**Who needs it and why**
- A firm that rents out handling cells to makers of small parts. Its units get hard use by changing crews.
- Cells now carry one workpiece per trip. We want a multi-gripper rotary tool head that collects four and sets each down in turn.

**What it must do**
- Four grippers, each for 1.2 kg, held from outside, with its centre up to 40 mm beyond the jaws.
- 125 N and 6 mm of travel per jaw at 6 bar; air may reach 8 bar.
- Quarter turn in 0.4 s, once a second, endlessly either way.
- Turning axis: 4.7 N m continuous, 17 N m peak, up to 250 rpm.
- Workpieces return within 0.05 mm sideways.
- With power off, hold 5 N m. No gripper may drop its part if the air supply fails.
- The rest of the head stays 30 mm further from the fixture than the working jaws.

**Size and mass**
- Turning parts within 290 mm diameter; 280 mm high; fixed connectors within 170 mm of the axis.
- At most 13 kg.

**What it must fit**
- The gantry's end plate, which can be set at any angle: six M6 on 155 mm, a centring ring 4 mm high (140 mm outside, 120 mm inside) and one 6 mm dowel.
- Our stock fingers: two M4, 15 mm apart, with 6 mm sleeves.
- Three sensors per gripper, M8 three-pole plugs; M17 power plug; drives with a 560 V link.

**Surroundings and service**
- Indoors, IP40. No hose or loose cable to the turning part, apart from sensor leads.
- A gripper can be swapped on site with hand keys.

**Business**
- 150 a year, at a works cost below 6,000 dollars.
- Made by a precision machining shop with three-axis mills and an indexer. It has no five-axis machine, and there is no budget for moulds or dies.

---

## What a quarter turn asks

Four parts of 1.2 kg, centred 126 mm from the axis, have an inertia of 4 × 1.2 × 0.126² = 0.076 kg m². I allow 0.04 for everything else that turns. A quarter turn in 0.4 s takes 39 rad/s², so 0.12 × 39 = 4.7 N m plus drag, and peaks at 450°/s.

Two jaws at 125 N and a friction of 0.15 hold 37 N. At 450°/s a part pulls outward with 9 N and sideways with 6 N, and weighs 12 N: √(9² + 6²) + 12 = 23 N at worst. At 250 rpm it pulls with 1.2 × 26.2² × 0.126 = 104 N, and friction alone fails.

## Pointing one gripper at the fixture

| Gripper direction | Result |
|---|---|
| All along the axis | all jaw faces in one plane; the others are no further back |
| Straight out | the power plug reaches 122 mm towards the station, so the jaws must reach 152: over 300 mm swept |
| 45° up and outward | jaw faces 39 mm ahead of all but their own gripper; 255 mm swept with jaws open |

I take 45°. The gantry tilts the head until the working gripper faces the fixture.

## A flat drive with a free middle

Above the rotor's flange, at 101.5 mm, the head takes 149 mm. The height limit leaves about 130 mm for motor, brake, encoder and slip ring. A servo with planetary gears on the axis needs about 160 mm and blocks the centre. Its usual 3 arcminutes of backlash move a part by 0.11 mm, twice the limit.

So the motor is a bought frameless torque motor, 4.7 N m rated and 17 N m peak. Its rotor is outside. An inner rotor in the same 154 mm would bring the air gap from 71 to about 59 mm radius, and torque falls with the square, to about 69 %.

One crossed-roller bearing, 60 × 90 × 13, fits inside the winding's 106 mm bore. Two spaced bearings would cost height. A magnetic ring of 100 poles gives a period of 3.6°; divided by 360, that is 0.01°, or 0.02 mm at the workpiece.

The brake works on springs and is released by air. Twelve springs of about 56 N give 670 N. Seals and disc take an estimated 210 N. Two linings at 52 mm radius then hold 2 × 0.3 × 460 × 0.052 = 14 N m.

## Air for four grippers without four valves

| Option | Why it wins or loses |
|---|---|
| Eight-line rotary joint | nine seals; each drags π × 36 mm × 2.5 N/mm × 0.1 × 18 mm = 0.5 N m, so 4.6 of the 4.7 N m are gone |
| Valves on the turret | four valves to buy, carry and wire through the slip ring |
| Fixed core in a turning drum | two ring seals, one outside valve for all four grippers |

I choose the core; the cost aim favours it too. A stem through the hollow shaft keeps it from turning and feeds it three lines. The chamber between its two seals always carries holding air to the closing sides; the one below vents the opening sides. At the working station two spring-loaded shoes cover that gripper's ducts and join them to the outside valve. A gripper can therefore open only there.

A shoe's land is 3.75 mm wide round the drum and the duct is 3.5 mm, so no duct joins two lines. The drum's bore steps from 37 over 36 to 35 mm, so that no seal ring is dragged over a duct during assembly. The core runs in its own two ball bearings in the head. Its seals thus follow the drum, while three jumper tubes and a dowel in a slot take up the stem's offset.

Total drag is about 1.5 N m. Over one second the motor's effective torque is √((6.2² + 3.2²) × 0.2) = 3.1 N m. On an axis tilted by 45°, two neighbouring parts alone add up to 1.2 × 9.81 × 0.126 × √2 × 0.71 = 1.5 N m, which makes it 4.2 at most.

## Twelve sensors over eight ways

Twelve signals and a supply need fourteen ways. At 2 mm spacing, with the earth ring, these would reach 55 mm radius in a room of 46. A board under the socket plate returns three sensors at a time, so a stock eight-way slip ring does.

## Gripper

An oval piston, 32 × 24 mm, has 594 mm² on its rod side and pulls with 356 N at 6 bar. Its wedge moves each jaw 6 mm for 8 mm of stroke, less 0.1 mm of play. Without friction each jaw gets 356 × 8/6 / 2 = 237 N; I expect about 130 N after wedge and guides. Three ribs on each side guide a jaw.

## Materials and processes

At 150 a year nothing pays for a die. Round pieces suit the lathe, and side ports are drilled on the indexer.

| Pieces | Material | Process |
|---|---|---|
| Housings, bottom cover, bell, rotor cover, ring, drum, core, stem, turret, socket plate, brake piston | 6061-T6 | turned, then milled and drilled; the turret's sloping seats on an angle plate |
| Connector box, socket block and its lid, adapters, gripper pistons | 6061-T6 | milled |
| Gripper housings, cylinder covers | 7075-T6 | milled; guides broached |
| Jaws, wedge hooks | 16MnCr5 | milled (the hooks' rods turned), case-hardened, ground |
| Hollow shaft; bearing clamp | 42CrMo4; C45 | turned; shaft's bearing seat ground |
| Brake seat, disc, linings | S235, spring steel, phenolic laminate | laser-cut |
| Port caps, jumper tubes; shoes | acetal; carbon-filled PTFE | turned; shoe faces milled |
| Box lid, centre covers, gaskets, foil | 5052, 304, NBR, PET | laser-cut |
| Springs; boards | spring steel; FR4 | coiled; etched |

Aluminium keeps the mass down; steel bodies would weigh almost three times as much. Motor, bearings, slip ring, encoder ring, connectors, socket caps, seals and check valve are bought.

## Cables

Motor leads and encoder cable go straight into the connector box on the fixed housing. The head's cable climbs from the slip ring through a duct in the shaft wall. Its 12 mm way through ring, drum and turret lets these lift off over the plug.

## Building it, and mending it on site

1. Brake seat, bearing, winding and shaft go into the stator housing. The rotor comes down on two long guide pins, held back by three jacking screws, because its magnets pull hard.
2. Brake, encoder and slip ring follow from below, then the connectors.
3. Mounting ring, stem, bottom cover, jumper tubes and core go in; the drum slides over the core, and four M6 screws tie turret and drum to the ring.
4. Adapters, grippers and socket plate come last, then a cap in each sensor socket.

Before a gripper is unscrewed, it must stand at the working station with both switched lines vented, as the check valve keeps air in the others. It comes off with four M4 screws. Its two sleeves lie on one side, so it seats one way only, and its air passes through the seat.

## Check against the brief

| Target | Verdict |
|---|---|
| 125 N per jaw | to be tested; 130 N expected, a thin margin |
| 6 mm per jaw | missed by 0.1 mm: 8 × 6/8 − 2 × 0.04/0.8 = 5.9, for the play between wedge and jaw; the piston needs 0.14 mm more stroke |
| Air at 8 bar | not shown; gripper walls and seals must be worked out for it |
| 1.2 kg, quarter turn in 0.4 s | missed on friction, time to be tested; 37 N of friction against 23 N, 1.6 times, where gripping by friction asks for 2 |
| 1.2 kg at 250 rpm | missed on friction; with the part's centre 40 mm out, it slips above about 750°/s (1.2 × 13² × 0.126 + 12 = 37 N). Pads on the fingers must enclose it at every speed |
| 4.7 and 17 N m, 250 rpm, 560 V | 560 V met: winding 560, plug 630, leads 600 V; 250 rpm open until the motor maker's speed curve is in; torque missed at the axis, where drag leaves 3.2 and 15.5 N m. The quarter turn takes up to 4.2 of the motor's 4.7 N m: is that enough for the buyer, or is a longer motor of at least 6.2 and 18.5 N m, sized by the drag measured at 8 bar, worth its cost, mass and height? |
| 0.05 mm return | to be tested; the jaws have 0.1 mm of play each way in their guides, which need a closer fit unless the slanted ribs centre them under load |
| Brake 5 N m | to be tested; friction may fall to 0.11 |
| Grip after air failure | missed: the working station hangs on the outside valve, and the others have a check valve but no springs, so leakage sets their time. A spring on each piston's rod side must keep the jaws shut; its force is to be worked out for 250 rpm, where the part also pushes its outer jaw open, and it may make the gripper taller |
| 30 mm clear | to be tested with sensor plugs; 39 mm bare, but straight plugs cut it to about 23. The handbook therefore allows only low angled ones, whose reach from the axis and height over the socket plate add up to 61 mm at most: (215.5 + 61) × 0.707 = 195.5 mm towards the fixture, against 225.9 at the jaw faces |
| 290 mm, 280 mm, 170 mm | met: 255, 251 and 154, without fingers and mating plugs |
| 13 kg | to be tested by weighing; budget 10.4 kg, but the pieces may bring it to 11.4 |
| Endless turning, no hose or loose cable | met; air goes up the stem, signals through the slip ring |
| IP40 | to be tested; the running gap is 0.8 mm, and a push-in cap closes each of the twelve sensor sockets, whose contacts would otherwise lie bare until a sensor is plugged in |
| End plate, fingers, plugs | met: six M6 on 155 mm, recess 140 mm wide and 4.5 deep round a 116 mm cover, 6 mm dowel hole; M4 at 15 mm with 6 mm seats; twelve M8 sockets, one M17 |
| Gripper swap | to be tested; four screws |
| Hard use | to be tested; an endurance run must give the wear of shoes, seals and jaw guides |
| 6,000 dollars | not costed; shop and supplier prices at 150 a year are needed before release; served by one valve for four grippers, the stock slip ring and bar stock without dies |

The model that follows has neither the spring nor the pads, whose shape is to be worked out from the buyer's workpieces, and it keeps the motor of 4.7 N m; spring, pads, piston stroke, the proof for 8 bar, prices and the choice of motor hold up its release. If the spring moves the part out or the motor grows longer, torque, sweep and height must be worked out again, and pads and springs must be tried at 250 rpm behind a guard, with the air cut off too.

design.py (build123d, millimetres) builds the pieces and their assembly, and ends with product, the parts list, where each made piece names the folder of its shop programs. Its other words: bodies: what moves as one, the first standing still; joins: how the copies of a body hold; joints: a tree, each at 0 in the pose drawn; after: joints that move first; flexible: thin and springy; stops: copies that meet at the end of a range; couples: gears, screws, belts and cables; springs: their two ends; order: each copy with the way it comes from, and how far; show: about six seconds of the product at work; stands: false if it is held, hung or bolted down; mounted: what a wall, door or bench holds; along: threaded on before the wire is fixed; bends: pressed aside as the other moves; yearly: how many are made in a year; spec: the ratings, loads, sizes and flows of such a product; drives: what moves each axis; tools: tool points with their payload; harnesses: wires and cables with their ends, holds and runs, cut to length. Part 1 of 3:

FILE: design.py
"""Revolving head with four parallel grippers, on a direct-drive rotary unit with brake and feed-through.

The motor has an outer rotor: grooved bell, black ring, drum and turret turn as one. Inside the drum a distributor
core runs in two ball bearings; a stem through the hollow shaft keeps it from turning and brings it three air lines.
It switches only the gripper at the working station, and keeps the other three closed.
The round pieces share the main axis and take their heights from the base face; the gripper's pieces take theirs from its feet.
"""
from dataclasses import dataclass
from math import atan, cos, degrees, pi, radians, sin, sqrt, tan

from build123d import *


# ---------------------------------------------------------------- standards
PITCH = {2.5: 0.45, 3: 0.5, 4: 0.7, 5: 0.8, 6: 1, 7: 1, 8: 1.25, 10: 1.5}  # ISO 261
CAP_HEAD = {2.5: (4.5, 2), 3: (5.5, 2.5), 4: (7, 3), 5: (8.5, 4), 10: (16, 8)}  # ISO 4762: head, key
SMALL_KEY = {3: 1.5, 4: 2, 5: 2.5, 6: 3, 8: 4}  # ISO 4026
SUNK_KEY = {3: 2, 6: 4}  # ISO 10642
LOCK_WASHER_T = {3: 0.4, 4: 0.5}  # DIN 6798 A
SUNK_HEAD = 2.24  # ISO 10642: head over thread diameter
SUNK_BY = 0.1  # countersunk heads lie this far below the face
DRILL_POINT = 140
LEAD = 0.5  # lead-in chamfer
EDGE = 0.3  # broken edge
PILOT_PLAY, WIDE_PILOT_PLAY = 0.015, 0.03  # off a spigot's radius: under 80 across, and from 80
PILOT_GAP = 0.05  # a spigot stops short of its recess's floor, so that the flange bears
CLAMP_GAP = 0.1  # a bearing ring stands proud of its seat, so that the screws squeeze it
TIGHT, SLIP = -0.02, 0.02  # reamers for an m6 dowel
JOURNAL_FIT = 0.005  # k5: on the radius under a ball bearing's inner ring


@dataclass
class Holes:
    """A pattern of like holes, from their spots on a face along one way."""
    name: str
    spots: list
    way: tuple
    d: float  # of a tapped hole: the thread's major diameter
    depth: float
    thread: float = 0  # depth of the thread
    pitch: float = 0  # if not coarse
    counter: tuple = ()  # flat counterbore: diameter, depth
    sink: float = 0  # 90 degree countersink or lead-in: its diameter
    reamed: bool = False
    through: bool = False
    point: float = DRILL_POINT

    @property
    def lead(self):
        return self.pitch or PITCH[self.d]

    @property
    def core(self):
        return round(self.d - self.lead + 0.001, 2 if self.d <= 3 else 1) if self.thread else self.d

    def seats(self, below=None):
        """Where the screws stand: on the counterbore's floor, or so far below the face."""
        if below is None:
            below = self.counter[1] if self.counter else SUNK_BY if self.sink else 0
        return [Plane(Vector(spot) + Vector(self.way) * below, z_dir=-Vector(self.way)).location for spot in self.spots]


UP, DOWN, INWARD, REARWARD = (0, 0, 1), (0, 0, -1), (-1, 0, 0), (0, 1, 0)


def polar(r, angle, z=0):
    return (r * cos(radians(angle)), r * sin(radians(angle)), z)


def circle_of(pattern, z):
    """The spots of a bolt circle (radius, count, first angle)."""
    r, count, first = pattern
    return [polar(r, first + k * 360 / count, z) for k in range(count)]


def four(x, y, z):
    """Corners of a rectangle; the first two lie on one side, so that sleeves there let a piece seat one way round only."""
    return [(x, -y, z), (-x, -y, z), (x, y, z), (-x, y, z)]


def radial(name, r, angle, heights, d, depth, **more):
    return Holes(name, [polar(r, angle, z) for z in heights], polar(-1, angle), d, depth, **more)


def sunk(d):
    return SUNK_HEAD * d + 2 * SUNK_BY


def groove(r, z, width, floor):
    """Four corners of a ring groove, upward."""
    return [(r, z - width / 2), (floor, z - width / 2), (floor, z + width / 2), (r, z + width / 2)]


# ---------------------------------------------------------------- main sizes
TURRET_ANGLE = 30  # of everything that turns
STATIONS = (270, 180, 90, 0)  # grippers on the turret
WORK_ANGLE = TURRET_ANGLE + STATIONS[0]  # the working station
BODY_R = 85
FEED_TOP, HOUSING_TOP, BELL_FOOT, BELL_TOP, RIM_TOP, FLANGE_Z = 21.5, 45.5, 46.3, 86, 99, 101.5
RING_R, RING_TOP = 72.5, 117.5
DRUM_R, DRUM_TOP = 63.5, 159
DISC_TOP, HUB_R, HUB_TOP, PLATE_TOP = 167.5, 48.5, 210.5, 215.5
SLOPE, SEAT_R, SEAT_Z = 45, 63, 186.5  # the middle of a rib's sloping face

# ---------------------------------------------------------------- inside the rotary unit
SHAFT_R, SHAFT_BORE_R, SHAFT_FOOT, SHAFT_TOP = 21, 11, 13.5, 76
DUCT_R, DUCT_D, WIRE_ANGLE = 16, 8, 30  # wire duct in the shaft's wall
RISER_R, RISER_D = 34, 12  # its way on through ring, drum and turret, which lift off over the cable's plug
CORD_GROOVE, CORD_DEPTH = 2.65, 1.7  # ISO 3601 gland for a 2 mm cord
ROTARY_GROOVE, ROTARY_DEPTH, SLIDE_RING_T = 2.2, 2.45, 0.95  # gland of a PTFE rotary slide ring on a 1.8 mm cord
FACE_SEAL = 0.75  # seat depth for a 1 mm cord
BEARING_R, BEARING_OUT_R, BEARING_Z, BEARING_W = 30, 45, 66, 13
BEARING_TOP = BEARING_Z + BEARING_W
STATOR_R, STATOR_OUT_R, STATOR_Z, STATOR_H = 53, 71, 52, 28
MAGNET_R, MAGNET_Z, MAGNET_H, AIR_GAP = 77, 55, 22, 0.6
DECK_Z, BRAKE_LIFT = 23, 0.5
BRAKE_R, BRAKE_STEP_R, BRAKE_BORE_R = 66, 60, 49
BRAKE_STEP_Z, BRAKE_ROOF_Z = 29.5, 35.5
BRAKE_DISC_R, BRAKE_DISC_T, BRAKE_SEAT_Z, BRAKE_SEAT_T = 56, 0.5, 38, 3
LINING_R, LINING_T, LINING_BOND = 55.5, 1, 0.1  # one is glued on the piston, one on the seat
LINING_H = LINING_T + LINING_BOND
BRAKE_FACE_Z = BRAKE_SEAT_Z - BRAKE_DISC_T - 2 * LINING_H  # the piston's face with the brake on
BRAKE_DISC_Z = BRAKE_FACE_Z + LINING_H - BRAKE_LIFT / 2  # released, the disc runs midway between the linings
WEB_Z, HUB_BORE_R = BRAKE_SEAT_Z + BRAKE_SEAT_T, 39
SPRING_D, SPRING_WIRE, SPRING_FITTED, SPRING_FREE, SPRING_COILS = 6.5, 1, 11, 16.5, 6
BOARD_T, FOIL_T = 1.6, 0.5
BOARD_Z = DECK_Z + FOIL_T
READ_HEAD_H, READ_GAP = 0.9, 0.5  # the sensor rides a quarter of a pole under the track
SCALE_Z = BOARD_Z + BOARD_T + READ_HEAD_H + READ_GAP
SCALE_R, SCALE_W, SCALE_HUB_Z = 32, 3, SCALE_Z + 1  # the track of 100 poles, on a rim under the encoder ring's hub
INDEX_R, INDEX_ANGLE = 25.5, 90  # one magnet inside the track, south pole down, over its sensor when gripper 1 is at the station
STEM_R, STEM_FLAT = 10, 9
RECESS_R, RECESS_Z, COVER_R, COVER_Z, COVER_TOP = 70, 4.5, 58, 1.5, 10  # centring recess and bottom cover
AIR_PORT_ANGLES, AIR_PORT_Z, TRANSFER_R = (37, 90, 143), 14, 52  # opening, closing and holding air enter at the rear
PLATTER_R, PLATTER_T, CAVITY_R, CAVITY_Z, POCKET_Z = 44, 2.5, 46, 14.5, 19  # slip ring's room
PLATTER_SOCKET_H, PLUG_NOTCH_H = 6, 12.5  # the head cable plugs into the platter, in a notch of the shaft

# bolt circles: radius, count, first angle
TIE_CIRCLE, MOUNT_CIRCLE = (77.5, 6, 15), (77.5, 6, 45)
COVER_SCREW_R, COVER_SCREW_ANGLES = 53.5, (18, 70, 110, 162, 228, 312)  # uneven, so that the cover fits one way only
SPRING_CIRCLE, GUIDE_CIRCLE = (53.5, 12, 15), (54, 2, 60)
SEAT_CIRCLE, DISC_CIRCLE, CLAMP_CIRCLE = (44.5, 6, 30), (26.5, 6, 0), (49, 8, 22.5)
SHAFT_CIRCLE, JACK_CIRCLE, PLATTER_CIRCLE = (24.5, 6, 0), (24.5, 3, 90), (DUCT_R, 3, 90)
ROTOR_PINS, ROTOR_PIN_D, ROTOR_PIN_L, ROTOR_PIN_Z = ((17, 1, 150), (17, 1, 270)), 6, 40, 62
RING_DOWEL, DRUM_DOWEL, TURRET_DOWEL = (60, 1, 90), (46, 1, 45), (46, 1, 225)
LINE_CIRCLE, STEM_CIRCLE, CORE_DOWEL = (5.2, 3, 30), (6.5, 3, 90), (16, 1, 90)  # from the working station
RIM_CIRCLE, NOTCH_CIRCLE, RING_CIRCLE, PLATE_CIRCLE = (80.5, 8, 0), (BODY_R, 4, 22.5), (63, 6, 0), (45, 2, 30)
HEAD_TIE_R, HEAD_TIE_ANGLES = 56.7, (30, 150, 210, 330)
BOARD_SCREWS = [polar(44, 62)[:2], polar(44, 126)[:2]]
BOARD_R, BOARD_OUT_R, BOARD_ARC = 22, 48, (38, 138)
ENCODER_PLUG_ANGLE, ENCODER_LINES = 45, ("+5V", "GND", "REFP", "REFN", "SINP", "SINN", "COSP", "COSN", "SDA", "SCL")
SLIP_RING_WAYS = ("+24V", "GND", "A0", "A1", "D1", "D2", "D3", "CHECK")
BRUSH_SCREWS = [(0, -50.5), (8, -50.5)]

# ---------------------------------------------------------------- connector box and socket block
BOX_FRONT, BOX_REAR, BOX_X, BOX_FOOT, BOX_TOP = -37.5, 31, 122, 22, 57.5
BOX_STEP_X, BOX_STEP_Y, BOX_ROOF_Z, BOX_GAP, BOX_BEVEL = 101.5, -10, 53, 1.5, 2
BOX_ROOM_X, BOX_ROOM_TOP, BOX_LID_T = 88, 54.5, 2
BOX_LID_SCREWS = [(117, -4.5), (117, 25), (91.5, -33.2)]
POWER_Y, FEEDBACK_Y, PLUG_Z, POWER_SCREWS = -24, 15, 40, 9.9  # M17 flange with holes on 19.8 square
FLANGE_SCREWS = [(0, y, z) for y, z, _ in four(POWER_SCREWS, POWER_SCREWS, 0)]
THERMO_Y, THERMO_Z = 25, 50.5
THERMO_TAIL = 11  # the socket's potted tail lines the hole in the wall
EARTH_SPOT = (83.5, -9.5, 39)
BLOCK_HALF, BLOCK_TOP, BLOCK_FACE, BLOCK_LID_T = 35.5, 36, -105, 3
BLOCK_FOOT_HALF, BLOCK_FOOT_H, BLOCK_NOTCH_X, BLOCK_NOTCH_R = 28.5, 5.5, 31, 4.5
BLOCK_SEAT_Y = -87
BLOCK_SCREWS = [(x, z) for x in (-30, 30) for z in (9.5, 30.5)]
SOCKET_X, SOCKET_Z, LEAD_Z = -10.5, 18, 16.5
BRAKE_PORT_ANGLE, BRAKE_PORT_Z = 282, 37.5
SIDE_HOLE_ANGLES, SIDE_HOLE_Z = (41, 135, 188, 221, 258, 315), 38  # blind
MARK_ANGLE, MARK_FOOT, MARK_DEEP = 300, 26, 0.3

# ---------------------------------------------------------------- head
BELL_GROOVES, BELL_GROOVE_W, BELL_GROOVE_DEEP = (70.8, 75.8, 80.8), 1.1, 0.5
PILOT_R, PILOT_H, DRUM_PILOT_R = 45, 2, 42
RING_SEAT_Z, RING_NOTCH_W = 107.3, 18
OPEN_Z, CLOSE_Z = 130, 146  # the drum's two rows of ports
PORT_D, CAP_R, CAP_H, CLIP_R = 11, 57, 4.4, 61.4
VENT_H, VENT_BARB, VENT_GROOVE_D = 6.2, 0.3, 11.7
CAPPED, VENTED, AIR_ANGLE = STATIONS + (120, 300), (60, 240), 200  # the capped columns between the stations feed no gripper
DRUM_BORES = (18.5, 18, 17.5)  # radii, upward: each slide ring passes the ducts below it in a wider bore
CORE_TOP, CORE_SEALS = 156.8, (138.5, 154.5)
FOOT_BEARING, FOOT_BEARING_W, FOOT_SHOULDERS = (20, 26), 7, (21.3, 24)  # 61808: radii of its seats and of its shoulders
TOP_BEARING, TOP_BEARING_W, TOP_SHOULDERS, TOP_BEARING_Z = (7.5, 12), 5, (8.7, 10.8), CORE_TOP + 0.5  # 61802
STEM_FLANGE_R, STEM_FLANGE_Z, STEM_TOP = 20, 103, 107.5
JUMPER_D, JUMPER_L, JUMPER_SOCKET = 6, 16, 8
SHOE_D, SHOE_NECK_D, SHOE_BORE, SHOE_H, SHOE_HEAD = 10, 7, 2.5, 8.5, 2.5  # with the drum off and the spring slack, the neck's seal is still in its bore
SHOE_FLAT, SHOE_FLAT_PLAY = 4, 0.05  # a flat of the head lies against the core's middle land, and keeps the curved face in line with the bore
SHOE_SPRING_D, SHOE_SPRING_WIRE, SHOE_SPRING_FITTED, SHOE_SPRING_FREE, SHOE_SPRING_COILS = 6.3, 0.7, 5.5, 9.5, 3  # 18 N
SMALL_GROOVE, SMALL_DEPTH = 1.3, 0.8  # radial gland for a 1 mm cord
OPEN_RISER, CLOSE_RISER, CLOSE_SEAL = (44, -4.5), (54.5, 0), (55.5, 0)  # from the drum into each rib
RIB_HALF, RIB_BLEND, ROOT_BLEND = 12.5, 8, 1
HUB_ROOM_R, HUB_FLOOR = 41, 165
PLATE_BEVEL, SOCKET_RADII = 4.3, (17.5, 34.5)
PLATE_FOOT, SPACER_H, JUNCTION_R, JUNCTION_CIRCLE = 206.5, 3, 39.5, (26, 3, 30)
JUNCTION_Z = PLATE_FOOT - SPACER_H
M8_PINS = {1: (0, -1.7), 3: (0, 1.7), 4: (1.7, 0)}  # IEC 61076-2-104, three poles, on the socket's face
M8_INSERT_D, M8_ROOM_DEEP, M8_CONTACT_D = 5.4, 7, 1.4  # IEC 61076-2-104: the plug's cup goes over the insert, and its M8 ring into the room round it
M8_PIN_HOLE = 1.2
SHELL_THREAD, SHELL_PITCH, SHELL_REACH = 10, 0.75, 8  # a sensor socket's thread in the plate

# ---------------------------------------------------------------- gripper: x along the jaws, z from its feet
ADAPTER_T, HALF_W, FOOT_HALF, GUIDE_HALF, GRIP_H, SHOULDER_Z = 10.5, 18.5, 26, 40.5, 37.5, 16.3
CORNER_X, CORNER_Y, TOP_BEVEL = 5.7, 3, 2.3
MOUNT_X, MOUNT_Y, MOUNT_SEAT_Z, SIDE_MOUNT_Z = 21.75, 13.75, 22.5, 18
PORT_X, PORT_Z, CROSS_X, CROSS_Z = 15, 12.4, 13.5, 18.2
SENSOR_X, SENSOR_Y, SENSOR_TOP = 3.2, 16, 24
SLOT_Z, JAW_HALF, RIB_TIP, GUIDE_PLAY = 23, 6, 8.75, 0.1
JAW_RIBS, RIB_FLANK, RIB_MEAN, FLANK_PLAY = (26.4, 30.2, 34), 15, 1.9, 0.06
JAW_IN, JAW_STEP_X, JAW_OUT, JAW_TOP, FINGER_HOLES = 0.5, 11.25, 35.5, 39, (15.5, 30.5)
LID_X, LID_Y, LID_R, LID_T, LID_Z, LID_SCREW = 10.75, 15.5, 4, 2.5, 36.3, (6.8, 11.3)
JAW_STEP_Z = LID_Z - 0.2
JAW_STROKE, PISTON_STROKE = 6, 8
WEDGE_ANGLE = degrees(atan(JAW_STROKE / PISTON_STROKE))
WEDGE_HALF, WEDGE_NECK, WEDGE_X, WEDGE_Z, WEDGE_TOP = 4.75, 2.5, 10, 18, 28
WING_X, WING_T, WING_PLAY = 7, 2.5, 0.04  # the wing's outer face at the wedge's top
BORE_L, BORE_W, BORE_TOP, BORE_WALL, BORE_FOOT = 32, 24, 14.3, 1.3, 2.8
PISTON_Z, PISTON_H, ROD_D, ROD_FOOT, ROD_SEAL_Z = 2, 4.3, 8, 5.5, 16
START_RELIEF = 0.5  # lets the air behind the piston while it lies on a stop
CYL_COVER_HALF, CYL_COVER_TOP = 17.3, 6.3
CYL_COVER_Z, CYL_COVER_PLAY, GASKET_T = 0.15, 0.1, 1  # the cover stops on metal, just above the feet, with the gasket squeezed by a fifth
GASKET_W, GASKET_EYE = 1, 2.6  # squeezed, it stays clear of the piston and leaves the feeds open
CYL_SCREW, CYL_NOTCH_W, CYL_NOTCH_H = (10, 15.7), 6, 3.3
FEED_X, FEED_Y, FEED_SEAL = 14.7, -10, 1  # air holes in the gripper's base, and the seat depth for their 1.5 mm cord
ADAPTER_SCREW, ADAPTER_DUCTS, ADAPTER_DUCT_Z = (7, 7), ((-16, OPEN_RISER[1]), (14.5, 0)), 4
CABLE_WAY_W, CABLE_WAY_DEEP = 12, 5

WORK = Rot(0, 0, WORK_ANGLE)
SEAT = Pos(SEAT_R, 0, SEAT_Z) * Rot(0, SLOPE, 0)
SEATS = [Rot(0, 0, a) * SEAT for a in STATIONS]
RIB_FOOT = SEAT_R + (SEAT_Z - DISC_TOP) / tan(radians(SLOPE))


# ---------------------------------------------------------------- sketches and holes
def moved(place, point):
    return tuple((place * Pos(*point)).position)


def chamfered(corners):
    """The plain corners of an outline whose corners (x, y, size) are chamfered."""
    out = []
    for before, here, after in zip(corners[-1:] + corners[:-1], corners, corners[1:] + corners[:1]):
        if len(here) == 2:
            out.append(here)
        else:
            at = Vector(here[:2])
            out += [tuple(at + (Vector(other[:2]) - at).normalized() * here[2])[:2] for other in (before, after)]
    return out


def half_section(corners):
    """The sketch that a turned piece is revolved from."""
    with BuildSketch(Plane.XZ) as section:
        with BuildLine():
            Polyline(chamfered(corners), close=True)
        make_face()
    return section.sketch


def level(z):
    return Plane.XY.offset(z)


def facing_front(y):
    return Plane.XZ.offset(-y)


def outline(plane, corners):
    """A sketch whose corners (x, y, radius) are rounded."""
    with BuildSketch(plane) as shape:
        with BuildLine():
            Polyline([c[:2] for c in corners], close=True)
        make_face()
        for x, y, r in (c for c in corners if len(c) == 3):
            fillet(shape.vertices().sort_by_distance((x, y, 0))[0], r)
    return shape.sketch


def oblong(plane, x0, x1, y0, y1, r=0):
    return outline(plane, [(x, y, r) if r else (x, y) for x, y in ((x0, y0), (x1, y0), (x1, y1), (x0, y1))])


def slot(plane, a, b, width):
    with BuildSketch(plane) as shape:
        SlotCenterPoint(((a[0] + b[0]) / 2, (a[1] + b[1]) / 2), b[:2], width)
    return shape.sketch


def disc(plane, r, at=(0, 0), bore_r=0):
    with BuildSketch(plane) as shape:
        with Locations(at[:2]):
            Circle(r)
            if bore_r:
                Circle(bore_r, mode=Mode.SUBTRACT)
    return shape.sketch


def sector(plane, r0, r1, a0, a1, corner):
    with BuildSketch(plane) as shape:
        with BuildLine():
            inner, outer = CenterArc((0, 0), r0, a0, a1 - a0), CenterArc((0, 0), r1, a0, a1 - a0)
            Line(inner @ 0, outer @ 0)
            Line(inner @ 1, outer @ 1)
        make_face()
        fillet(shape.vertices(), corner)
    return shape.sketch


def oval(z, grow=0):
    """The gripper's bore, grown all round."""
    reach = (BORE_L - BORE_W) / 2
    return slot(level(z), (-reach, 0), (reach, 0), BORE_W + 2 * grow)


def hole_form(h):
    """What drill, counterbore and tap take out of one hole."""
    top = h.counter[1] if h.counter else 0
    wall = [(h.counter[0] / 2, 0), (h.counter[0] / 2, top)] if h.counter else []
    wall += [(h.sink / 2, top), (h.d / 2, top + (h.sink - h.d) / 2)] if h.sink else [(h.d / 2, top)]
    if 0 < h.thread < h.depth:
        wall += [(h.d / 2, h.thread), (h.core / 2, h.thread)]
    r = wall[-1][0]
    point = 0 if h.through else r / tan(radians(h.point / 2))
    with BuildPart() as form:
        revolve(half_section(list(dict.fromkeys([(0, 0), *wall, (r, h.depth), (0, h.depth + point)]))), Axis.Z)
    return form.part


def holes(patterns):
    """The solids to subtract for these patterns."""
    forms = []
    for h in patterns:
        form = hole_form(h)
        forms += [Plane(spot, z_dir=h.way).location * form for spot in h.spots]
    return forms


def seat(name, spots, way, d, depth):
    """A flat-bottomed recess."""
    return Holes(name, spots, way, 0, depth, counter=(d, depth))


def dowel(pattern, z, way, d, depth):
    """Dowels are pressed into the lower piece, and the upper one slips over them."""
    return Holes("dowel hole", circle_of(pattern, z), way, round(d + (TIGHT if way == DOWN else SLIP), 2), depth, sink=d + 2 * EDGE, reamed=True)


# ================================================================ rotary unit, fixed
FEED_BORE_R = SHAFT_R + 1
FEED_SECTION = [
    (FEED_BORE_R, CAVITY_Z, LEAD), (CAVITY_R, CAVITY_Z), (CAVITY_R, COVER_TOP, EDGE), (COVER_R, COVER_TOP), (COVER_R, RECESS_Z, LEAD), (RECESS_R, RECESS_Z), (RECESS_R, 0, LEAD),
    (BODY_R, 0, LEAD), (BODY_R, FEED_TOP), (BRAKE_R - WIDE_PILOT_PLAY, FEED_TOP), (BRAKE_R - WIDE_PILOT_PLAY, DECK_Z, EDGE), (FEED_BORE_R, DECK_Z, LEAD)]
TRANSFERS = [polar(TRANSFER_R, a, COVER_TOP) for a in AIR_PORT_ANGLES]


def cover_screws(z):
    return [polar(COVER_SCREW_R, a, z) for a in COVER_SCREW_ANGLES]


FEED_HOLES = [
    Holes("tie screws", circle_of(TIE_CIRCLE, 0), UP, 5.5, FEED_TOP, counter=(9.5, 9), through=True),
    Holes("mounting threads", circle_of(MOUNT_CIRCLE, 0), UP, 6, 15, thread=12),
    dowel((MOUNT_CIRCLE[0], 1, 180), 0, UP, 6, 10),
    Holes("cover threads", cover_screws(COVER_TOP), UP, 3, 8, thread=6.2),
    Holes("air transfers", TRANSFERS, UP, 4, AIR_PORT_Z + 1.5 - COVER_TOP),
    Holes("brush block threads", [(*p, DECK_Z) for p in BRUSH_SCREWS], DOWN, 3, DECK_Z - POCKET_Z, thread=DECK_Z - POCKET_Z, through=True),
    Holes("board threads", [(*p, DECK_Z) for p in BOARD_SCREWS], DOWN, 2.5, 7, thread=5.3),
    dowel(GUIDE_CIRCLE, DECK_Z, DOWN, 5, 8)]
FEED_SIDE_HOLES = [
    Holes("block threads", [(x, -82, SOCKET_Z) for x in (-BLOCK_NOTCH_X, BLOCK_NOTCH_X)], REARWARD, 4, 15, thread=12.5, counter=(5, 4.2)),
    Holes("lead way", [(SOCKET_X, -BODY_R, LEAD_Z)], REARWARD, 7, 31, through=True)]
AIR_PORTS = [radial("air port", BODY_R, a, [AIR_PORT_Z], 8, deep + 2, thread=deep, pitch=1, counter=(12.6, 1))
             for a, deep in zip(AIR_PORT_ANGLES, (11, 11, 20))]  # M8 x 1; the check valve sits behind the holding line's fitting
AIR_DUCTS = [radial("air duct", BODY_R - h.depth, a, [AIR_PORT_Z], 4, BODY_R - h.depth - TRANSFER_R + 1) for a, h in zip(AIR_PORT_ANGLES, AIR_PORTS)]


def feed_pockets():
    return [sector(level(POCKET_Z), 24, COVER_R - 1, a0, a1, 7.5) for a0, a1 in ((168, 222), (246, 305))]


def encoder_channel():
    return slot(level(16), (38, 0), (79, 0), 8)


def make_feed_housing():
    with BuildPart() as part:
        revolve(half_section(FEED_SECTION), Axis.Z)
        for pocket in feed_pockets():
            extrude(pocket, POCKET_Z - COVER_TOP, dir=DOWN, mode=Mode.SUBTRACT)
        extrude(encoder_channel(), 10, dir=UP, mode=Mode.SUBTRACT)
        add(holes(FEED_HOLES + FEED_SIDE_HOLES + AIR_PORTS + AIR_DUCTS), mode=Mode.SUBTRACT)
    return part.part


def under_stem(pattern, z):
    """A bolt circle of the stem, as the stem stands in the cover."""
    return [moved(WORK, spot) for spot in circle_of(pattern, z)]


STEM_BOSS_R, STEM_BOSS_TOP, COVER_FLOOR = 11.5, 12.5, 4.5
GALLERY_Z, GALLERY_HEADINGS, GALLERY_MOUTH = (COVER_Z + COVER_TOP) / 2, (45, 90, 135), 6.4  # they pass beside the stem's screws
BOTTOM_SECTION = [(0, COVER_Z), (COVER_R - WIDE_PILOT_PLAY, COVER_Z, EDGE), (COVER_R - WIDE_PILOT_PLAY, COVER_TOP, LEAD), (STEM_BOSS_R, COVER_TOP),
                  (STEM_BOSS_R, STEM_BOSS_TOP, EDGE), (0, STEM_BOSS_TOP)]
BOTTOM_HOLES = [
    Holes("rim screws", cover_screws(COVER_Z), UP, 3.4, COVER_TOP - COVER_Z, counter=(6.5, 3.4), through=True),
    Holes("stem screws", under_stem(STEM_CIRCLE, COVER_Z), UP, 3.4, COVER_TOP - COVER_Z, sink=sunk(3), through=True),
    Holes("air transfers", TRANSFERS, DOWN, 3.5, COVER_TOP - GALLERY_Z, counter=(7, FACE_SEAL)),
    Holes("air lines", under_stem(LINE_CIRCLE, COVER_TOP), DOWN, 4, COVER_TOP - GALLERY_Z + 1)]
GALLERIES = [Holes("air gallery", [tuple(Vector(x, y, GALLERY_Z) + polar(GALLERY_MOUTH, a))], polar(-1, a), 6, deep, thread=6.5)
             for (x, y, _), a, deep in zip(TRANSFERS, GALLERY_HEADINGS, (56.5, 53, 56.5))]


def stem_socket(z):
    """Its flat turns the distributor to the working station."""
    with BuildSketch(level(z).rotated((0, 0, WORK_ANGLE))) as shape:
        Circle(STEM_R)
        with Locations((0, STEM_FLAT + WIDE_PILOT_PLAY)):
            Rectangle(2 * STEM_R, STEM_R, align=(Align.CENTER, Align.MIN), mode=Mode.SUBTRACT)
        fillet(shape.vertices().group_by(Axis.Y)[-1], 1.6)
    return shape.sketch


def cover_pocket():
    return sector(level(COVER_FLOOR), 16, CAVITY_R, 175, 365, 7.5)


def make_bottom_cover():
    """A manifold: its galleries lead from the three rear ports to the stem's foot."""
    with BuildPart() as part:
        revolve(half_section(BOTTOM_SECTION), Axis.Z)
        for pocket in (stem_socket(COVER_TOP), cover_pocket()):
            extrude(pocket, COVER_TOP, dir=UP, mode=Mode.SUBTRACT)
        add(holes(BOTTOM_HOLES + GALLERIES), mode=Mode.SUBTRACT)
    return part.part


LIP_R, LIP_TOP, BOND = 75, 48, 0.08  # labyrinth lip under the bell; bond line
HOUSING_SECTION = [
    (BRAKE_R, FEED_TOP, LEAD), (BODY_R, FEED_TOP), (BODY_R, HOUSING_TOP, EDGE), (LIP_R, HOUSING_TOP), (LIP_R, LIP_TOP, LEAD), (STATOR_R + 3, LIP_TOP),
    (STATOR_R + 3, STATOR_Z, EDGE), (STATOR_R - BOND, STATOR_Z), (STATOR_R - BOND, BEARING_TOP - CLAMP_GAP, LEAD), (BEARING_OUT_R, BEARING_TOP - CLAMP_GAP, LEAD),
    (BEARING_OUT_R, BEARING_Z), (HUB_BORE_R, BEARING_Z, EDGE), (HUB_BORE_R, WEB_Z, EDGE), (BRAKE_DISC_R + 0.5, WEB_Z), (BRAKE_DISC_R + 0.5, BRAKE_ROOF_Z, LEAD),
    (BRAKE_STEP_R, BRAKE_ROOF_Z), (BRAKE_STEP_R, BRAKE_STEP_Z, LEAD), (BRAKE_R, BRAKE_STEP_Z)]
BRAKE_PORT_ANGLES = (BRAKE_PORT_ANGLE, BRAKE_PORT_ANGLE - 180)  # the rear port takes the hose
HOUSING_HOLES = [
    Holes("tie threads", circle_of(TIE_CIRCLE, FEED_TOP), UP, 5, 11, thread=8.8),
    Holes("brake seat threads", circle_of(SEAT_CIRCLE, WEB_Z), UP, 3, 8, thread=6.2),
    Holes("brake air", [polar(63, a, BRAKE_STEP_Z) for a in BRAKE_PORT_ANGLES], UP, 2.5, BRAKE_PORT_Z - BRAKE_STEP_Z),
    Holes("clamp threads", circle_of(CLAMP_CIRCLE, BEARING_TOP - CLAMP_GAP), DOWN, 3, 10, thread=8)]
BRAKE_PORTS = [radial("brake port", BODY_R, a, [BRAKE_PORT_Z], 8, 14, thread=12.5, pitch=1, counter=(12.6, 3)) for a in BRAKE_PORT_ANGLES]
BRAKE_DUCTS = [radial("brake duct", BODY_R - 14, a, [BRAKE_PORT_Z], 3, 9.5) for a in BRAKE_PORT_ANGLES]
SIDE_HOLES = [radial("side hole", BODY_R, a, [SIDE_HOLE_Z], 4, 12, point=118) for a in SIDE_HOLE_ANGLES]
HOUSING_SIDE_HOLES = [
    Holes("box threads", [(BODY_R, y, PLUG_Z) for y in (POWER_Y, FEEDBACK_Y)], INWARD, 4, 16, thread=13.5, counter=(5, 4.5)),
    Holes("earth thread", [(BODY_R, *EARTH_SPOT[1:])], INWARD, 3, 12, thread=10, counter=(8, BODY_R - EARTH_SPOT[0])),
    Holes("motor lead way", [(BODY_R, 0, PLUG_Z + 0.5)], INWARD, 7, 14, through=True)]


def lead_pocket():
    return oblong(level(36.8), 58.5, 74, -7, 7, 5.5)


def winding_relief():
    return disc(level(44.5), 73.5, bore_r=59)


def encoder_notch():
    return slot(level(34.5), (74, 0), (90, 0), 8)


def zero_mark():
    face = Plane(polar(BODY_R - MARK_DEEP, MARK_ANGLE), x_dir=UP, z_dir=polar(1, MARK_ANGLE))
    return slot(face, (MARK_FOOT, 0), (HOUSING_TOP + 1, 0), 1)


def make_stator_housing():
    with BuildPart() as part:
        revolve(half_section(HOUSING_SECTION), Axis.Z)
        for pocket in (winding_relief(), lead_pocket()):
            extrude(pocket, 12, dir=UP, mode=Mode.SUBTRACT)
        extrude(encoder_notch(), 14, dir=DOWN, mode=Mode.SUBTRACT)
        extrude(zero_mark(), 1, mode=Mode.SUBTRACT)
        add(holes(HOUSING_HOLES + BRAKE_PORTS + BRAKE_DUCTS + SIDE_HOLES + HOUSING_SIDE_HOLES), mode=Mode.SUBTRACT)
    return part.part


CLAMP_T = 3
CLAMP_SECTION = [(HUB_BORE_R, 0, EDGE), (STATOR_R - 0.2, 0, EDGE), (STATOR_R - 0.2, CLAMP_T, EDGE), (HUB_BORE_R, CLAMP_T, EDGE)]
CLAMP_HOLES = [Holes("clamp screws", circle_of(CLAMP_CIRCLE, CLAMP_T), DOWN, 3.4, CLAMP_T, through=True)]


def make_bearing_clamp():
    with BuildPart() as part:
        revolve(half_section(CLAMP_SECTION), Axis.Z)
        add(holes(CLAMP_HOLES), mode=Mode.SUBTRACT)
    return part.part


BRAKE_SEAT_R, BRAKE_SEAT_BORE_R = BRAKE_DISC_R, 37
BRAKE_SEAT_HOLES = [Holes("seat screws", circle_of(SEAT_CIRCLE, 0), UP, 3.4, BRAKE_SEAT_T, sink=sunk(3), through=True)]


def make_brake_seat():
    with BuildPart() as part:
        extrude(disc(Plane.XY, BRAKE_SEAT_R, bore_r=BRAKE_SEAT_BORE_R), BRAKE_SEAT_T)
        add(holes(BRAKE_SEAT_HOLES), mode=Mode.SUBTRACT)
    return part.part


def make_brake_lining():
    with BuildPart() as part:
        extrude(disc(Plane.XY, LINING_R, bore_r=BRAKE_BORE_R), LINING_T)
    return part.part


def make_brake_disc():
    """A leaf spring, drawn free: the piston bends the rim onto the seat, and the spokes lift it off again."""
    windows = [sector(Plane.XY, 33, 48, a + 4.5, a + 55.5, 3) for a in range(0, 360, 60)]
    with BuildPart() as part:
        with BuildSketch():
            Circle(BRAKE_DISC_R)
            Circle(SHAFT_R + 0.5, mode=Mode.SUBTRACT)
            with PolarLocations(*DISC_CIRCLE):
                Circle(4.5 / 2, mode=Mode.SUBTRACT)
            add(windows, mode=Mode.SUBTRACT)
        extrude(amount=BRAKE_DISC_T)
    return part.part


BRAKE_FOOT, BRAKE_SEALS, BRAKE_PLAY = DECK_Z + BRAKE_LIFT, (26, 32.4), 0.08
BRAKE_SECTION = [
    (BRAKE_BORE_R, BRAKE_FOOT, EDGE), (BRAKE_R - BRAKE_PLAY, BRAKE_FOOT, EDGE), *groove(BRAKE_R - BRAKE_PLAY, BRAKE_SEALS[0], CORD_GROOVE, BRAKE_R - CORD_DEPTH),
    (BRAKE_R - BRAKE_PLAY, BRAKE_STEP_Z - 0.8, EDGE), (BRAKE_STEP_R - BRAKE_PLAY, BRAKE_STEP_Z - 0.8),
    *groove(BRAKE_STEP_R - BRAKE_PLAY, BRAKE_SEALS[1], CORD_GROOVE, BRAKE_STEP_R - CORD_DEPTH), (BRAKE_STEP_R - BRAKE_PLAY, BRAKE_FACE_Z - 0.5, EDGE),
    (LINING_R, BRAKE_FACE_Z - 0.5), (LINING_R, BRAKE_FACE_Z), (BRAKE_BORE_R, BRAKE_FACE_Z, EDGE)]
BRAKE_HOLES = [seat("spring pockets", circle_of(SPRING_CIRCLE, BRAKE_FOOT), UP, 7, SPRING_FITTED - BRAKE_LIFT),
               Holes("guide holes", circle_of(GUIDE_CIRCLE, BRAKE_FOOT), UP, 5.2, 7, sink=5.8)]


def make_brake_piston():
    with BuildPart() as part:
        revolve(half_section(BRAKE_SECTION), Axis.Z)
        add(holes(BRAKE_HOLES), mode=Mode.SUBTRACT)
    return part.part


def make_brake_spring():
    with BuildPart() as part:
        extrude(disc(Plane.XY, SPRING_D / 2, bore_r=SPRING_D / 2 - SPRING_WIRE), SPRING_FITTED)
    return part.part


def make_encoder_board(thickness=BOARD_T):
    with BuildPart() as part:
        extrude(sector(Plane.XY, BOARD_R, BOARD_OUT_R, *BOARD_ARC, 2), thickness, dir=UP)
        with Locations(*BOARD_SCREWS):
            Hole(2.7 / 2)
    return part.part


def make_insulating_foil():
    """Keeps the encoder board's lower tracks off the housing, and is the shim that sets the reading gap."""
    return make_encoder_board(FOIL_T)


# ---------------------------------------------------------------- connector box
BOX_BACK = sqrt(BODY_R ** 2 - BOX_FRONT ** 2) + 0.3  # the tip ends in a land
BOX_LID_Z = BOX_FOOT + 3.5 + BOX_LID_T  # the lid is sunk by its screw heads
BOX_HOLES = [
    Holes("power lead way", [(BOX_STEP_X, POWER_Y, PLUG_Z)], INWARD, 12, 7, through=True),
    Holes("flange threads", [(BOX_STEP_X, POWER_Y + y, PLUG_Z + z) for _, y, z in FLANGE_SCREWS], INWARD, 2.5, 6.5, thread=5),
    Holes("feedback socket", [(BOX_X, FEEDBACK_Y, PLUG_Z)], INWARD, 12, 9, thread=9, pitch=1, through=True),
    Holes("thermistor socket", [(BOX_X, THERMO_Y, THERMO_Z)], INWARD, 5, 13, thread=6, pitch=0.5, through=True),
    Holes("box screws", [(BOX_ROOM_X + 2, y, PLUG_Z) for y in (POWER_Y, FEEDBACK_Y)], INWARD, 4.5, 10, counter=(8.5, 4), through=True),
    Holes("lid threads", [(*p, BOX_LID_Z) for p in BOX_LID_SCREWS], UP, 3, 7, thread=5)]


def box_outline(z):
    return oblong(level(z), BOX_BACK, BOX_X, BOX_FRONT, BOX_REAR)


def box_room():
    return outline(level(BOX_ROOM_TOP), [(BOX_ROOM_X, -30.5, 5.2), (98.5, -30.5, 5.2), (98.5, -6.5, 3), (113, -6.5, 5.2), (113, 28, 5.2), (BOX_ROOM_X, 28, 5.2)])


def box_lid_outline(z, grow=0):
    x0, x1, x2, y0, y1, y2, r = 86.5 - grow, 100 + grow, 120.5 + grow, -36.3 - grow, -8.5 - grow, 29.5 + grow, 3.3 + grow
    return outline(level(z), [(x0, y0, r), (x1, y0, r), (x1, y1, 3), (x2, y1, r), (x2, y2, r), (x0, y2, r)])


def box_step():
    return oblong(Plane.YZ.offset(BOX_STEP_X), BOX_FRONT - 5, BOX_STEP_Y, BOX_FOOT - 5, BOX_ROOF_Z, 3.1)


def box_window():
    return oblong(Plane.YZ.offset(BOX_ROOM_X + 1), -15, 8, 28.5, 44, 3.5)


def make_connector_box():
    with BuildPart() as part:
        extrude(box_outline(BOX_FOOT), BOX_TOP - BOX_FOOT, dir=UP)
        chamfer(part.edges().group_by(Axis.Z)[-1].sort_by(Axis.X)[1:], BOX_BEVEL)
        extrude(disc(level(BOX_FOOT), BODY_R), BOX_TOP, mode=Mode.SUBTRACT)  # saddle on the stator housing
        extrude(disc(level(HOUSING_TOP), BODY_R + BOX_GAP), BOX_TOP, mode=Mode.SUBTRACT)  # running gap to the bell
        extrude(box_step(), -30, dir=INWARD, mode=Mode.SUBTRACT)
        for pocket in (box_room(), box_lid_outline(BOX_LID_Z, 0.2)):
            extrude(pocket, BOX_TOP, dir=DOWN, mode=Mode.SUBTRACT)
        extrude(box_window(), 10, dir=INWARD, mode=Mode.SUBTRACT)
        add(holes(BOX_HOLES), mode=Mode.SUBTRACT)
    return part.part


def make_box_lid():
    with BuildPart() as part:
        extrude(box_lid_outline(0), BOX_LID_T, dir=UP)
        with Locations(*BOX_LID_SCREWS):
            Hole(3.4 / 2)
    return part.part


# ---------------------------------------------------------------- socket block
BLOCK_FRONT = BLOCK_FACE + BLOCK_LID_T
BLOCK_BACK = -sqrt(BODY_R ** 2 - BLOCK_HALF ** 2) - 0.3  # the tips end in a land
BLOCK_HOLES = [
    Holes("block screws", [(x, BLOCK_SEAT_Y, SOCKET_Z) for x in (-BLOCK_NOTCH_X, BLOCK_NOTCH_X)], REARWARD, 4.5, 10, through=True),
    Holes("lid threads", [(x, BLOCK_FRONT, z) for x, z in BLOCK_SCREWS], REARWARD, 3, 8, thread=6.2)]
BLOCK_LID_HOLES = [
    Holes("lid screws", [(x, BLOCK_FACE, z) for x, z in BLOCK_SCREWS], REARWARD, 3.4, BLOCK_LID_T, through=True),
    Holes("socket thread", [(SOCKET_X, BLOCK_FACE, SOCKET_Z)], REARWARD, 16, BLOCK_LID_T, thread=BLOCK_LID_T, pitch=1, through=True)]


def block_outline(y):
    right = [(BLOCK_FOOT_HALF, 0), (BLOCK_FOOT_HALF, BLOCK_FOOT_H, 3.2), (BLOCK_HALF, BLOCK_FOOT_H, 0.5), (BLOCK_HALF, BLOCK_TOP, 1)]
    return outline(facing_front(y), right + [(-c[0], *c[1:]) for c in right[::-1]])


def block_notches(y):
    return [slot(facing_front(y), (s * BLOCK_NOTCH_X, SOCKET_Z), (s * (BLOCK_HALF + 2), SOCKET_Z), 2 * BLOCK_NOTCH_R) for s in (-1, 1)]


def block_room():
    return oblong(facing_front(BLOCK_BACK), -23, 23, 5, 28, 5.5)


def block_scallop():
    """Room for the brake port's plug."""
    return disc(level(30.5), 10, polar(BODY_R - 6, BRAKE_PORT_ANGLE))


def make_socket_block():
    with BuildPart() as part:
        extrude(block_outline(BLOCK_FRONT), BLOCK_BACK - BLOCK_FRONT, dir=REARWARD)
        for pocket in (*block_notches(BLOCK_SEAT_Y), block_room()):
            extrude(pocket, -30, dir=REARWARD, mode=Mode.SUBTRACT)
        extrude(disc(Plane.XY, BODY_R), BLOCK_TOP, mode=Mode.SUBTRACT)
        extrude(block_scallop(), 10, mode=Mode.SUBTRACT)
        add(holes(BLOCK_HOLES), mode=Mode.SUBTRACT)
    return part.part


def make_block_lid():
    with BuildPart() as part:
        extrude(block_outline(BLOCK_FACE), BLOCK_LID_T, dir=REARWARD)
        for notch in block_notches(BLOCK_FACE):
            extrude(notch, BLOCK_LID_T, dir=REARWARD, mode=Mode.SUBTRACT)
        add(holes(BLOCK_LID_HOLES), mode=Mode.SUBTRACT)
    return part.part


# ================================================================ rotary unit, turning
SHAFT_FLANGE_R, SHAFT_FLANGE_TOP, SHOULDER_R, SHOULDER_FOOT = 32, 44, 34, BEARING_Z - 4
SHAFT_FLANGE_Z = BRAKE_DISC_Z + BRAKE_DISC_T
SHAFT_FLANGE_T = SHAFT_FLANGE_TOP - SHAFT_FLANGE_Z
SHAFT_SECTION = [
    (SHAFT_BORE_R, SHAFT_FOOT, EDGE), (SHAFT_R, SHAFT_FOOT, 1), (SHAFT_R, SHAFT_FLANGE_Z), (SHAFT_FLANGE_R, SHAFT_FLANGE_Z, EDGE), (SHAFT_FLANGE_R, SHAFT_FLANGE_TOP),
    (SHAFT_R, SHAFT_FLANGE_TOP), (SHAFT_R, SHOULDER_FOOT), (SHOULDER_R, SHOULDER_FOOT), (SHOULDER_R, BEARING_Z, EDGE), (BEARING_R, BEARING_Z),
    (BEARING_R, SHAFT_TOP, LEAD), (SHAFT_BORE_R, SHAFT_TOP)]
SHAFT_HOLES = [
    Holes("flange threads", circle_of(SHAFT_CIRCLE, SHAFT_TOP), DOWN, 5, 11.5, thread=9),
    Holes("wire duct", [polar(DUCT_R, WIRE_ANGLE, SHAFT_TOP)], DOWN, DUCT_D, SHAFT_TOP - SHAFT_FOOT - PLUG_NOTCH_H, through=True),
    *[dowel(pin, SHAFT_TOP, DOWN, ROTOR_PIN_D, SHAFT_TOP - ROTOR_PIN_Z + 1.5) for pin in ROTOR_PINS],
    Holes("brake disc threads", circle_of(DISC_CIRCLE, SHAFT_FLANGE_Z), UP, 4, SHAFT_FLANGE_T, thread=SHAFT_FLANGE_T, through=True),
    Holes("platter threads", circle_of(PLATTER_CIRCLE, SHAFT_FOOT), UP, 3, 9, thread=7)]


def plug_notch():
    return slot(level(SHAFT_FOOT + PLUG_NOTCH_H), polar(8, WIRE_ANGLE), polar(SHAFT_R + 1, WIRE_ANGLE), RISER_D)


def make_hollow_shaft():
    with BuildPart() as part:
        revolve(half_section(SHAFT_SECTION), Axis.Z)
        extrude(plug_notch(), PLUG_NOTCH_H, dir=DOWN, mode=Mode.SUBTRACT)
        add(holes(SHAFT_HOLES), mode=Mode.SUBTRACT)
    return part.part


BELL_BORE_R = MAGNET_R + BOND
BELL_SECTION = [
    (LIP_R + 0.6, BELL_FOOT, LEAD), (BODY_R, BELL_FOOT, EDGE), *[c for z in BELL_GROOVES for c in groove(BODY_R, z, BELL_GROOVE_W, BODY_R - BELL_GROOVE_DEEP)],
    (BODY_R, BELL_TOP), (BELL_BORE_R, BELL_TOP, LEAD), (BELL_BORE_R, MAGNET_Z), (LIP_R + 0.6, MAGNET_Z)]
BELL_HOLES = [Holes("rim threads", circle_of(RIM_CIRCLE, BELL_TOP), DOWN, 3, 9.5, thread=7.5)]


def make_rotor_bell():
    with BuildPart() as part:
        revolve(half_section(BELL_SECTION), Axis.Z)
        add(holes(BELL_HOLES), mode=Mode.SUBTRACT)
    return part.part


PILOT_Z, ROTOR_UNDER, BOSS_R = FLANGE_Z - PILOT_H, BELL_TOP - 1.5, 71
ROTOR_FOOT, ROTOR_DUCT_R = SHAFT_TOP + CLAMP_GAP, DUCT_R + (RISER_D - DUCT_D) / 2
ROTOR_SECTION = [
    (SHAFT_BORE_R, ROTOR_FOOT), (BEARING_R - PILOT_PLAY, ROTOR_FOOT, LEAD), (BEARING_R - PILOT_PLAY, BEARING_TOP), (SHOULDER_R, BEARING_TOP, EDGE),
    (SHOULDER_R, ROTOR_UNDER), (BELL_BORE_R - WIDE_PILOT_PLAY, ROTOR_UNDER, EDGE), (BELL_BORE_R - WIDE_PILOT_PLAY, BELL_TOP), (BODY_R, BELL_TOP, 0.2), (BODY_R, RIM_TOP, 0.8),
    (BOSS_R, RIM_TOP), (BOSS_R, FLANGE_Z, EDGE), (PILOT_R, FLANGE_Z, LEAD), (PILOT_R, PILOT_Z), (SHAFT_BORE_R, PILOT_Z)]

ROTOR_HOLES = [
    Holes("rim screws", circle_of(RIM_CIRCLE, RIM_TOP), DOWN, 3.4, RIM_TOP - BELL_TOP, counter=(6.5, 3.4), through=True),
    Holes("shaft screws", circle_of(SHAFT_CIRCLE, PILOT_Z), DOWN, 5.5, PILOT_Z - SHAFT_TOP, counter=(9.5, 11), through=True),
    Holes("flange threads", circle_of(RING_CIRCLE, FLANGE_Z), DOWN, 10, FLANGE_Z - ROTOR_UNDER, thread=FLANGE_Z - ROTOR_UNDER, through=True),
    Holes("jacking threads", circle_of(JACK_CIRCLE, PILOT_Z), DOWN, 5, PILOT_Z - SHAFT_TOP, thread=PILOT_Z - SHAFT_TOP, counter=(6.5, 11), through=True),
    Holes("wire duct", [polar(ROTOR_DUCT_R, WIRE_ANGLE, PILOT_Z)], DOWN, RISER_D, PILOT_Z - SHAFT_TOP, through=True),
    seat("weight reliefs", [polar(65, a + b, ROTOR_UNDER) for a in (30, 150, 210, 270, 330) for b in (-9, 9)], UP, 18, 10.5),
    *[Holes("guide pin hole", circle_of(pin, ROTOR_FOOT), UP, ROTOR_PIN_D + play, PILOT_Z - ROTOR_FOOT, sink=ROTOR_PIN_D + 1, reamed=play == SLIP, through=True)
      for pin, play in zip(ROTOR_PINS, (SLIP, 0.1))],  # the first pin is the dowel too
    dowel(RING_DOWEL, FLANGE_Z, DOWN, 4, 7)]


def wire_transfer():
    return slot(level(PILOT_Z - 10), polar(ROTOR_DUCT_R, WIRE_ANGLE), polar(RISER_R, WIRE_ANGLE), 7)


def rotor_relief():
    return disc(level(95), 54.5, bore_r=39)


def pry_notches():
    return [slot(level(BELL_TOP + 2.5), (0.98 * x, 0.98 * y), (1.03 * x, 1.03 * y), 3.5) for x, y, _ in circle_of(NOTCH_CIRCLE, 0)]


def make_rotor_cover():
    with BuildPart() as part:
        revolve(half_section(ROTOR_SECTION), Axis.Z)
        extrude(wire_transfer(), 12, dir=UP, mode=Mode.SUBTRACT)
        for pocket in (rotor_relief(), *pry_notches()):
            extrude(pocket, 12, dir=DOWN, mode=Mode.SUBTRACT)
        add(holes(ROTOR_HOLES), mode=Mode.SUBTRACT)
    return part.part


# ================================================================ head
RING_FOOT, RING_FLOOR = PILOT_Z + PILOT_GAP, RING_TOP - PILOT_H
DRUM_FOOT, CORE_FOOT, RING_WELL_Z = RING_FLOOR + PILOT_GAP, RING_FLOOR - FOOT_BEARING_W, STEM_FLANGE_Z - 1
RING_SECTION = [
    (SHAFT_BORE_R, RING_FOOT), (PILOT_R - WIDE_PILOT_PLAY, RING_FOOT, LEAD), (PILOT_R - WIDE_PILOT_PLAY, FLANGE_Z), (RING_R, FLANGE_Z, LEAD), (RING_R, RING_TOP, LEAD),
    (DRUM_PILOT_R, RING_TOP, LEAD), (DRUM_PILOT_R, RING_FLOOR), (FOOT_BEARING[1], RING_FLOOR, LEAD), (FOOT_BEARING[1], CORE_FOOT),
    (FOOT_SHOULDERS[1], CORE_FOOT, EDGE), (FOOT_SHOULDERS[1], RING_WELL_Z), (SHAFT_BORE_R, RING_WELL_Z, LEAD)]


def head_ties(z):
    return [polar(HEAD_TIE_R, a, z) for a in HEAD_TIE_ANGLES]


RING_HOLES = [
    Holes("ring screws", circle_of(RING_CIRCLE, RING_SEAT_Z), DOWN, 11, RING_SEAT_Z - FLANGE_Z, through=True),
    Holes("tie threads", head_ties(RING_TOP), DOWN, 6, RING_TOP - FLANGE_Z, thread=RING_TOP - FLANGE_Z, through=True),
    Holes("room for the guide pins", [circle_of(pin, RING_FOOT)[0] for pin in ROTOR_PINS], UP, ROTOR_PIN_D + 1, RING_WELL_Z - RING_FOOT, through=True),
    Holes("wire riser", [polar(RISER_R, WIRE_ANGLE, RING_FLOOR)], DOWN, RISER_D, RING_FLOOR - RING_FOOT, through=True),
    dowel(DRUM_DOWEL, RING_TOP, DOWN, 4, 7), dowel(RING_DOWEL, FLANGE_Z, UP, 4, 7)]


def ring_notch(angle=0):
    return slot(level(RING_SEAT_Z), polar(RING_CIRCLE[0], angle), polar(RING_R + 3, angle), RING_NOTCH_W)


def make_mounting_ring():
    with BuildPart() as part:
        revolve(half_section(RING_SECTION), Axis.Z)
        for angle in range(0, 360, 360 // RING_CIRCLE[1]):
            extrude(ring_notch(angle), RING_TOP - RING_SEAT_Z, mode=Mode.SUBTRACT)
        add(holes(RING_HOLES), mode=Mode.SUBTRACT)
    return part.part


def each_station(point, z):
    return [moved(Rot(0, 0, a), (*point, z)) for a in STATIONS]


ROWS = (OPEN_Z, CLOSE_Z)
FUNNEL_TOP = 124.5  # the bore's mouth presses the valve shoes in as the drum goes on
CLIP_GROOVE_D, CLIP_GROOVE_W = 11.4, 1.1  # DIN 472 for an 11 bore
CAP_LEAD_ANGLE, CLIP_LAND = 20, 0.2  # ISO 3601-2 lead-ins for a cap's O-ring, with their edges rounded
CAP_LEAD_SLOPE = tan(radians(CAP_LEAD_ANGLE))
CAP_LEADS = [  # wide end, narrow end: at the mouth, and where the O-ring leaves the circlip's groove
    (DRUM_R, CLIP_R + CLIP_GROOVE_W + CLIP_LAND), (CLIP_R, CLIP_R - (CLIP_GROOVE_D - PORT_D) / 2 / CAP_LEAD_SLOPE)]
DRUM_RAMPS = [corner for z, wide, narrow in zip(CORE_SEALS, DRUM_BORES, DRUM_BORES[1:]) for corner in ((wide, z - 3), (narrow, z - 1.6))]  # 20 degree lead-ins
DRUM_SECTION = [
    (FOOT_SHOULDERS[1], DRUM_FOOT), (DRUM_PILOT_R - WIDE_PILOT_PLAY, DRUM_FOOT, LEAD), (DRUM_PILOT_R - WIDE_PILOT_PLAY, RING_TOP), (DRUM_R, RING_TOP, EDGE),
    (DRUM_R, DRUM_TOP, EDGE), (DRUM_BORES[2], DRUM_TOP, LEAD), *DRUM_RAMPS[::-1], (DRUM_BORES[0], FUNNEL_TOP)]
DRUM_HOLES = [
    Holes("tie screws", head_ties(DRUM_TOP), DOWN, 6.6, DRUM_TOP - RING_TOP, through=True),
    Holes("wire riser", [polar(RISER_R, WIRE_ANGLE, DRUM_TOP)], DOWN, RISER_D, DRUM_TOP - DRUM_FOOT, through=True),
    Holes("opening risers", each_station(OPEN_RISER, DRUM_TOP), DOWN, 3, DRUM_TOP - OPEN_Z + 1, counter=(7, FACE_SEAL)),
    Holes("closing risers", each_station(CLOSE_RISER, DRUM_TOP), DOWN, 3, DRUM_TOP - CLOSE_Z - 2),
    seat("closing riser seals", each_station(CLOSE_SEAL, DRUM_TOP), DOWN, 8, FACE_SEAL),
    dowel(TURRET_DOWEL, DRUM_TOP, DOWN, 4, 7), dowel(DRUM_DOWEL, RING_TOP, UP, 4, 7)]
DRUM_DUCT_D = 3.5  # narrower than a shoe's land, so that it never joins two lines
SUPPLY_PORTS = [radial("supply plugs", DRUM_R, AIR_ANGLE, ROWS, 8, 13, thread=10),
                radial("gauge tappings", DRUM_R - 13, AIR_ANGLE, ROWS, DRUM_DUCT_D, DRUM_R - 13 - DRUM_BORES[1] + 0.2, through=True)]  # for the leak test


def port_column(angle):
    """Two stepped radial ports; the lower one is the deeper, so that its riser passes beside the upper one's duct."""
    galleries = [radial("opening gallery", CAP_R, angle, [OPEN_Z], 9, 16), radial("closing gallery", CAP_R, angle, [CLOSE_Z], 9, 5)]
    ducts = [radial("duct to the core", CAP_R - h.depth, angle, [z], DRUM_DUCT_D, CAP_R - h.depth - r + 0.2, through=True) for h, z, r in zip(galleries, ROWS, DRUM_BORES)]
    return [seat("cap bores", [polar(DRUM_R, angle, z) for z in ROWS], polar(-1, angle), PORT_D, DRUM_R - CAP_R), *galleries,
            *(ducts if angle in STATIONS else ducts[:1] if angle in VENTED else [])]


def drum_pockets():
    return [sector(level(DRUM_TOP - 5), 29.5, 50, a, a + 39, 8) for a in (130, 310)]


def port_places(angles, r):
    return [Plane(polar(r, a, z), x_dir=polar(1, a + 90), z_dir=polar(1, a)) for a in angles for z in ROWS]


def make_drum():
    with BuildPart() as part:
        revolve(half_section(DRUM_SECTION), Axis.Z)
        for angle in CAPPED + VENTED:
            add(holes(port_column(angle)), mode=Mode.SUBTRACT)
        for angles, d in ((CAPPED, CLIP_GROOVE_D), (VENTED, VENT_GROOVE_D)):
            with BuildSketch(*port_places(angles, CLIP_R)):
                Circle(d / 2)
            extrude(amount=CLIP_GROOVE_W, mode=Mode.SUBTRACT)
        for wide, narrow in CAP_LEADS:
            with Locations(*port_places(CAPPED, (wide + narrow) / 2)):
                Cone(PORT_D / 2, PORT_D / 2 + (wide - narrow) * CAP_LEAD_SLOPE, wide - narrow, mode=Mode.SUBTRACT)
        for pocket in drum_pockets():
            extrude(pocket, DRUM_TOP - DRUM_FOOT, dir=DOWN, mode=Mode.SUBTRACT)
        add(holes(DRUM_HOLES + SUPPLY_PORTS), mode=Mode.SUBTRACT)
    return part.part


CAP_SEAL_Z = 2.2
CAP_GROOVE = (CAP_SEAL_Z, 1.5, PORT_D / 2 - 0.8)
CAP_SECTION = [(0, 0), (PORT_D / 2 - 0.05, 0, EDGE), *groove(PORT_D / 2 - 0.05, *CAP_GROOVE), (PORT_D / 2 - 0.05, CAP_H), (0, CAP_H)]


def make_port_cap():
    with BuildPart() as part:
        revolve(half_section(CAP_SECTION), Axis.Z)
    return part.part


CORE_LANDS, CORE_WAIST_R, CORE_COLLAR_Z = [r - 0.15 for r in DRUM_BORES[1:]], 16, RING_FLOOR + 1.5
CORE_GLANDS = [(z, ROTARY_GROOVE, r - ROTARY_DEPTH) for z, r in zip(CORE_SEALS, DRUM_BORES[1:])]
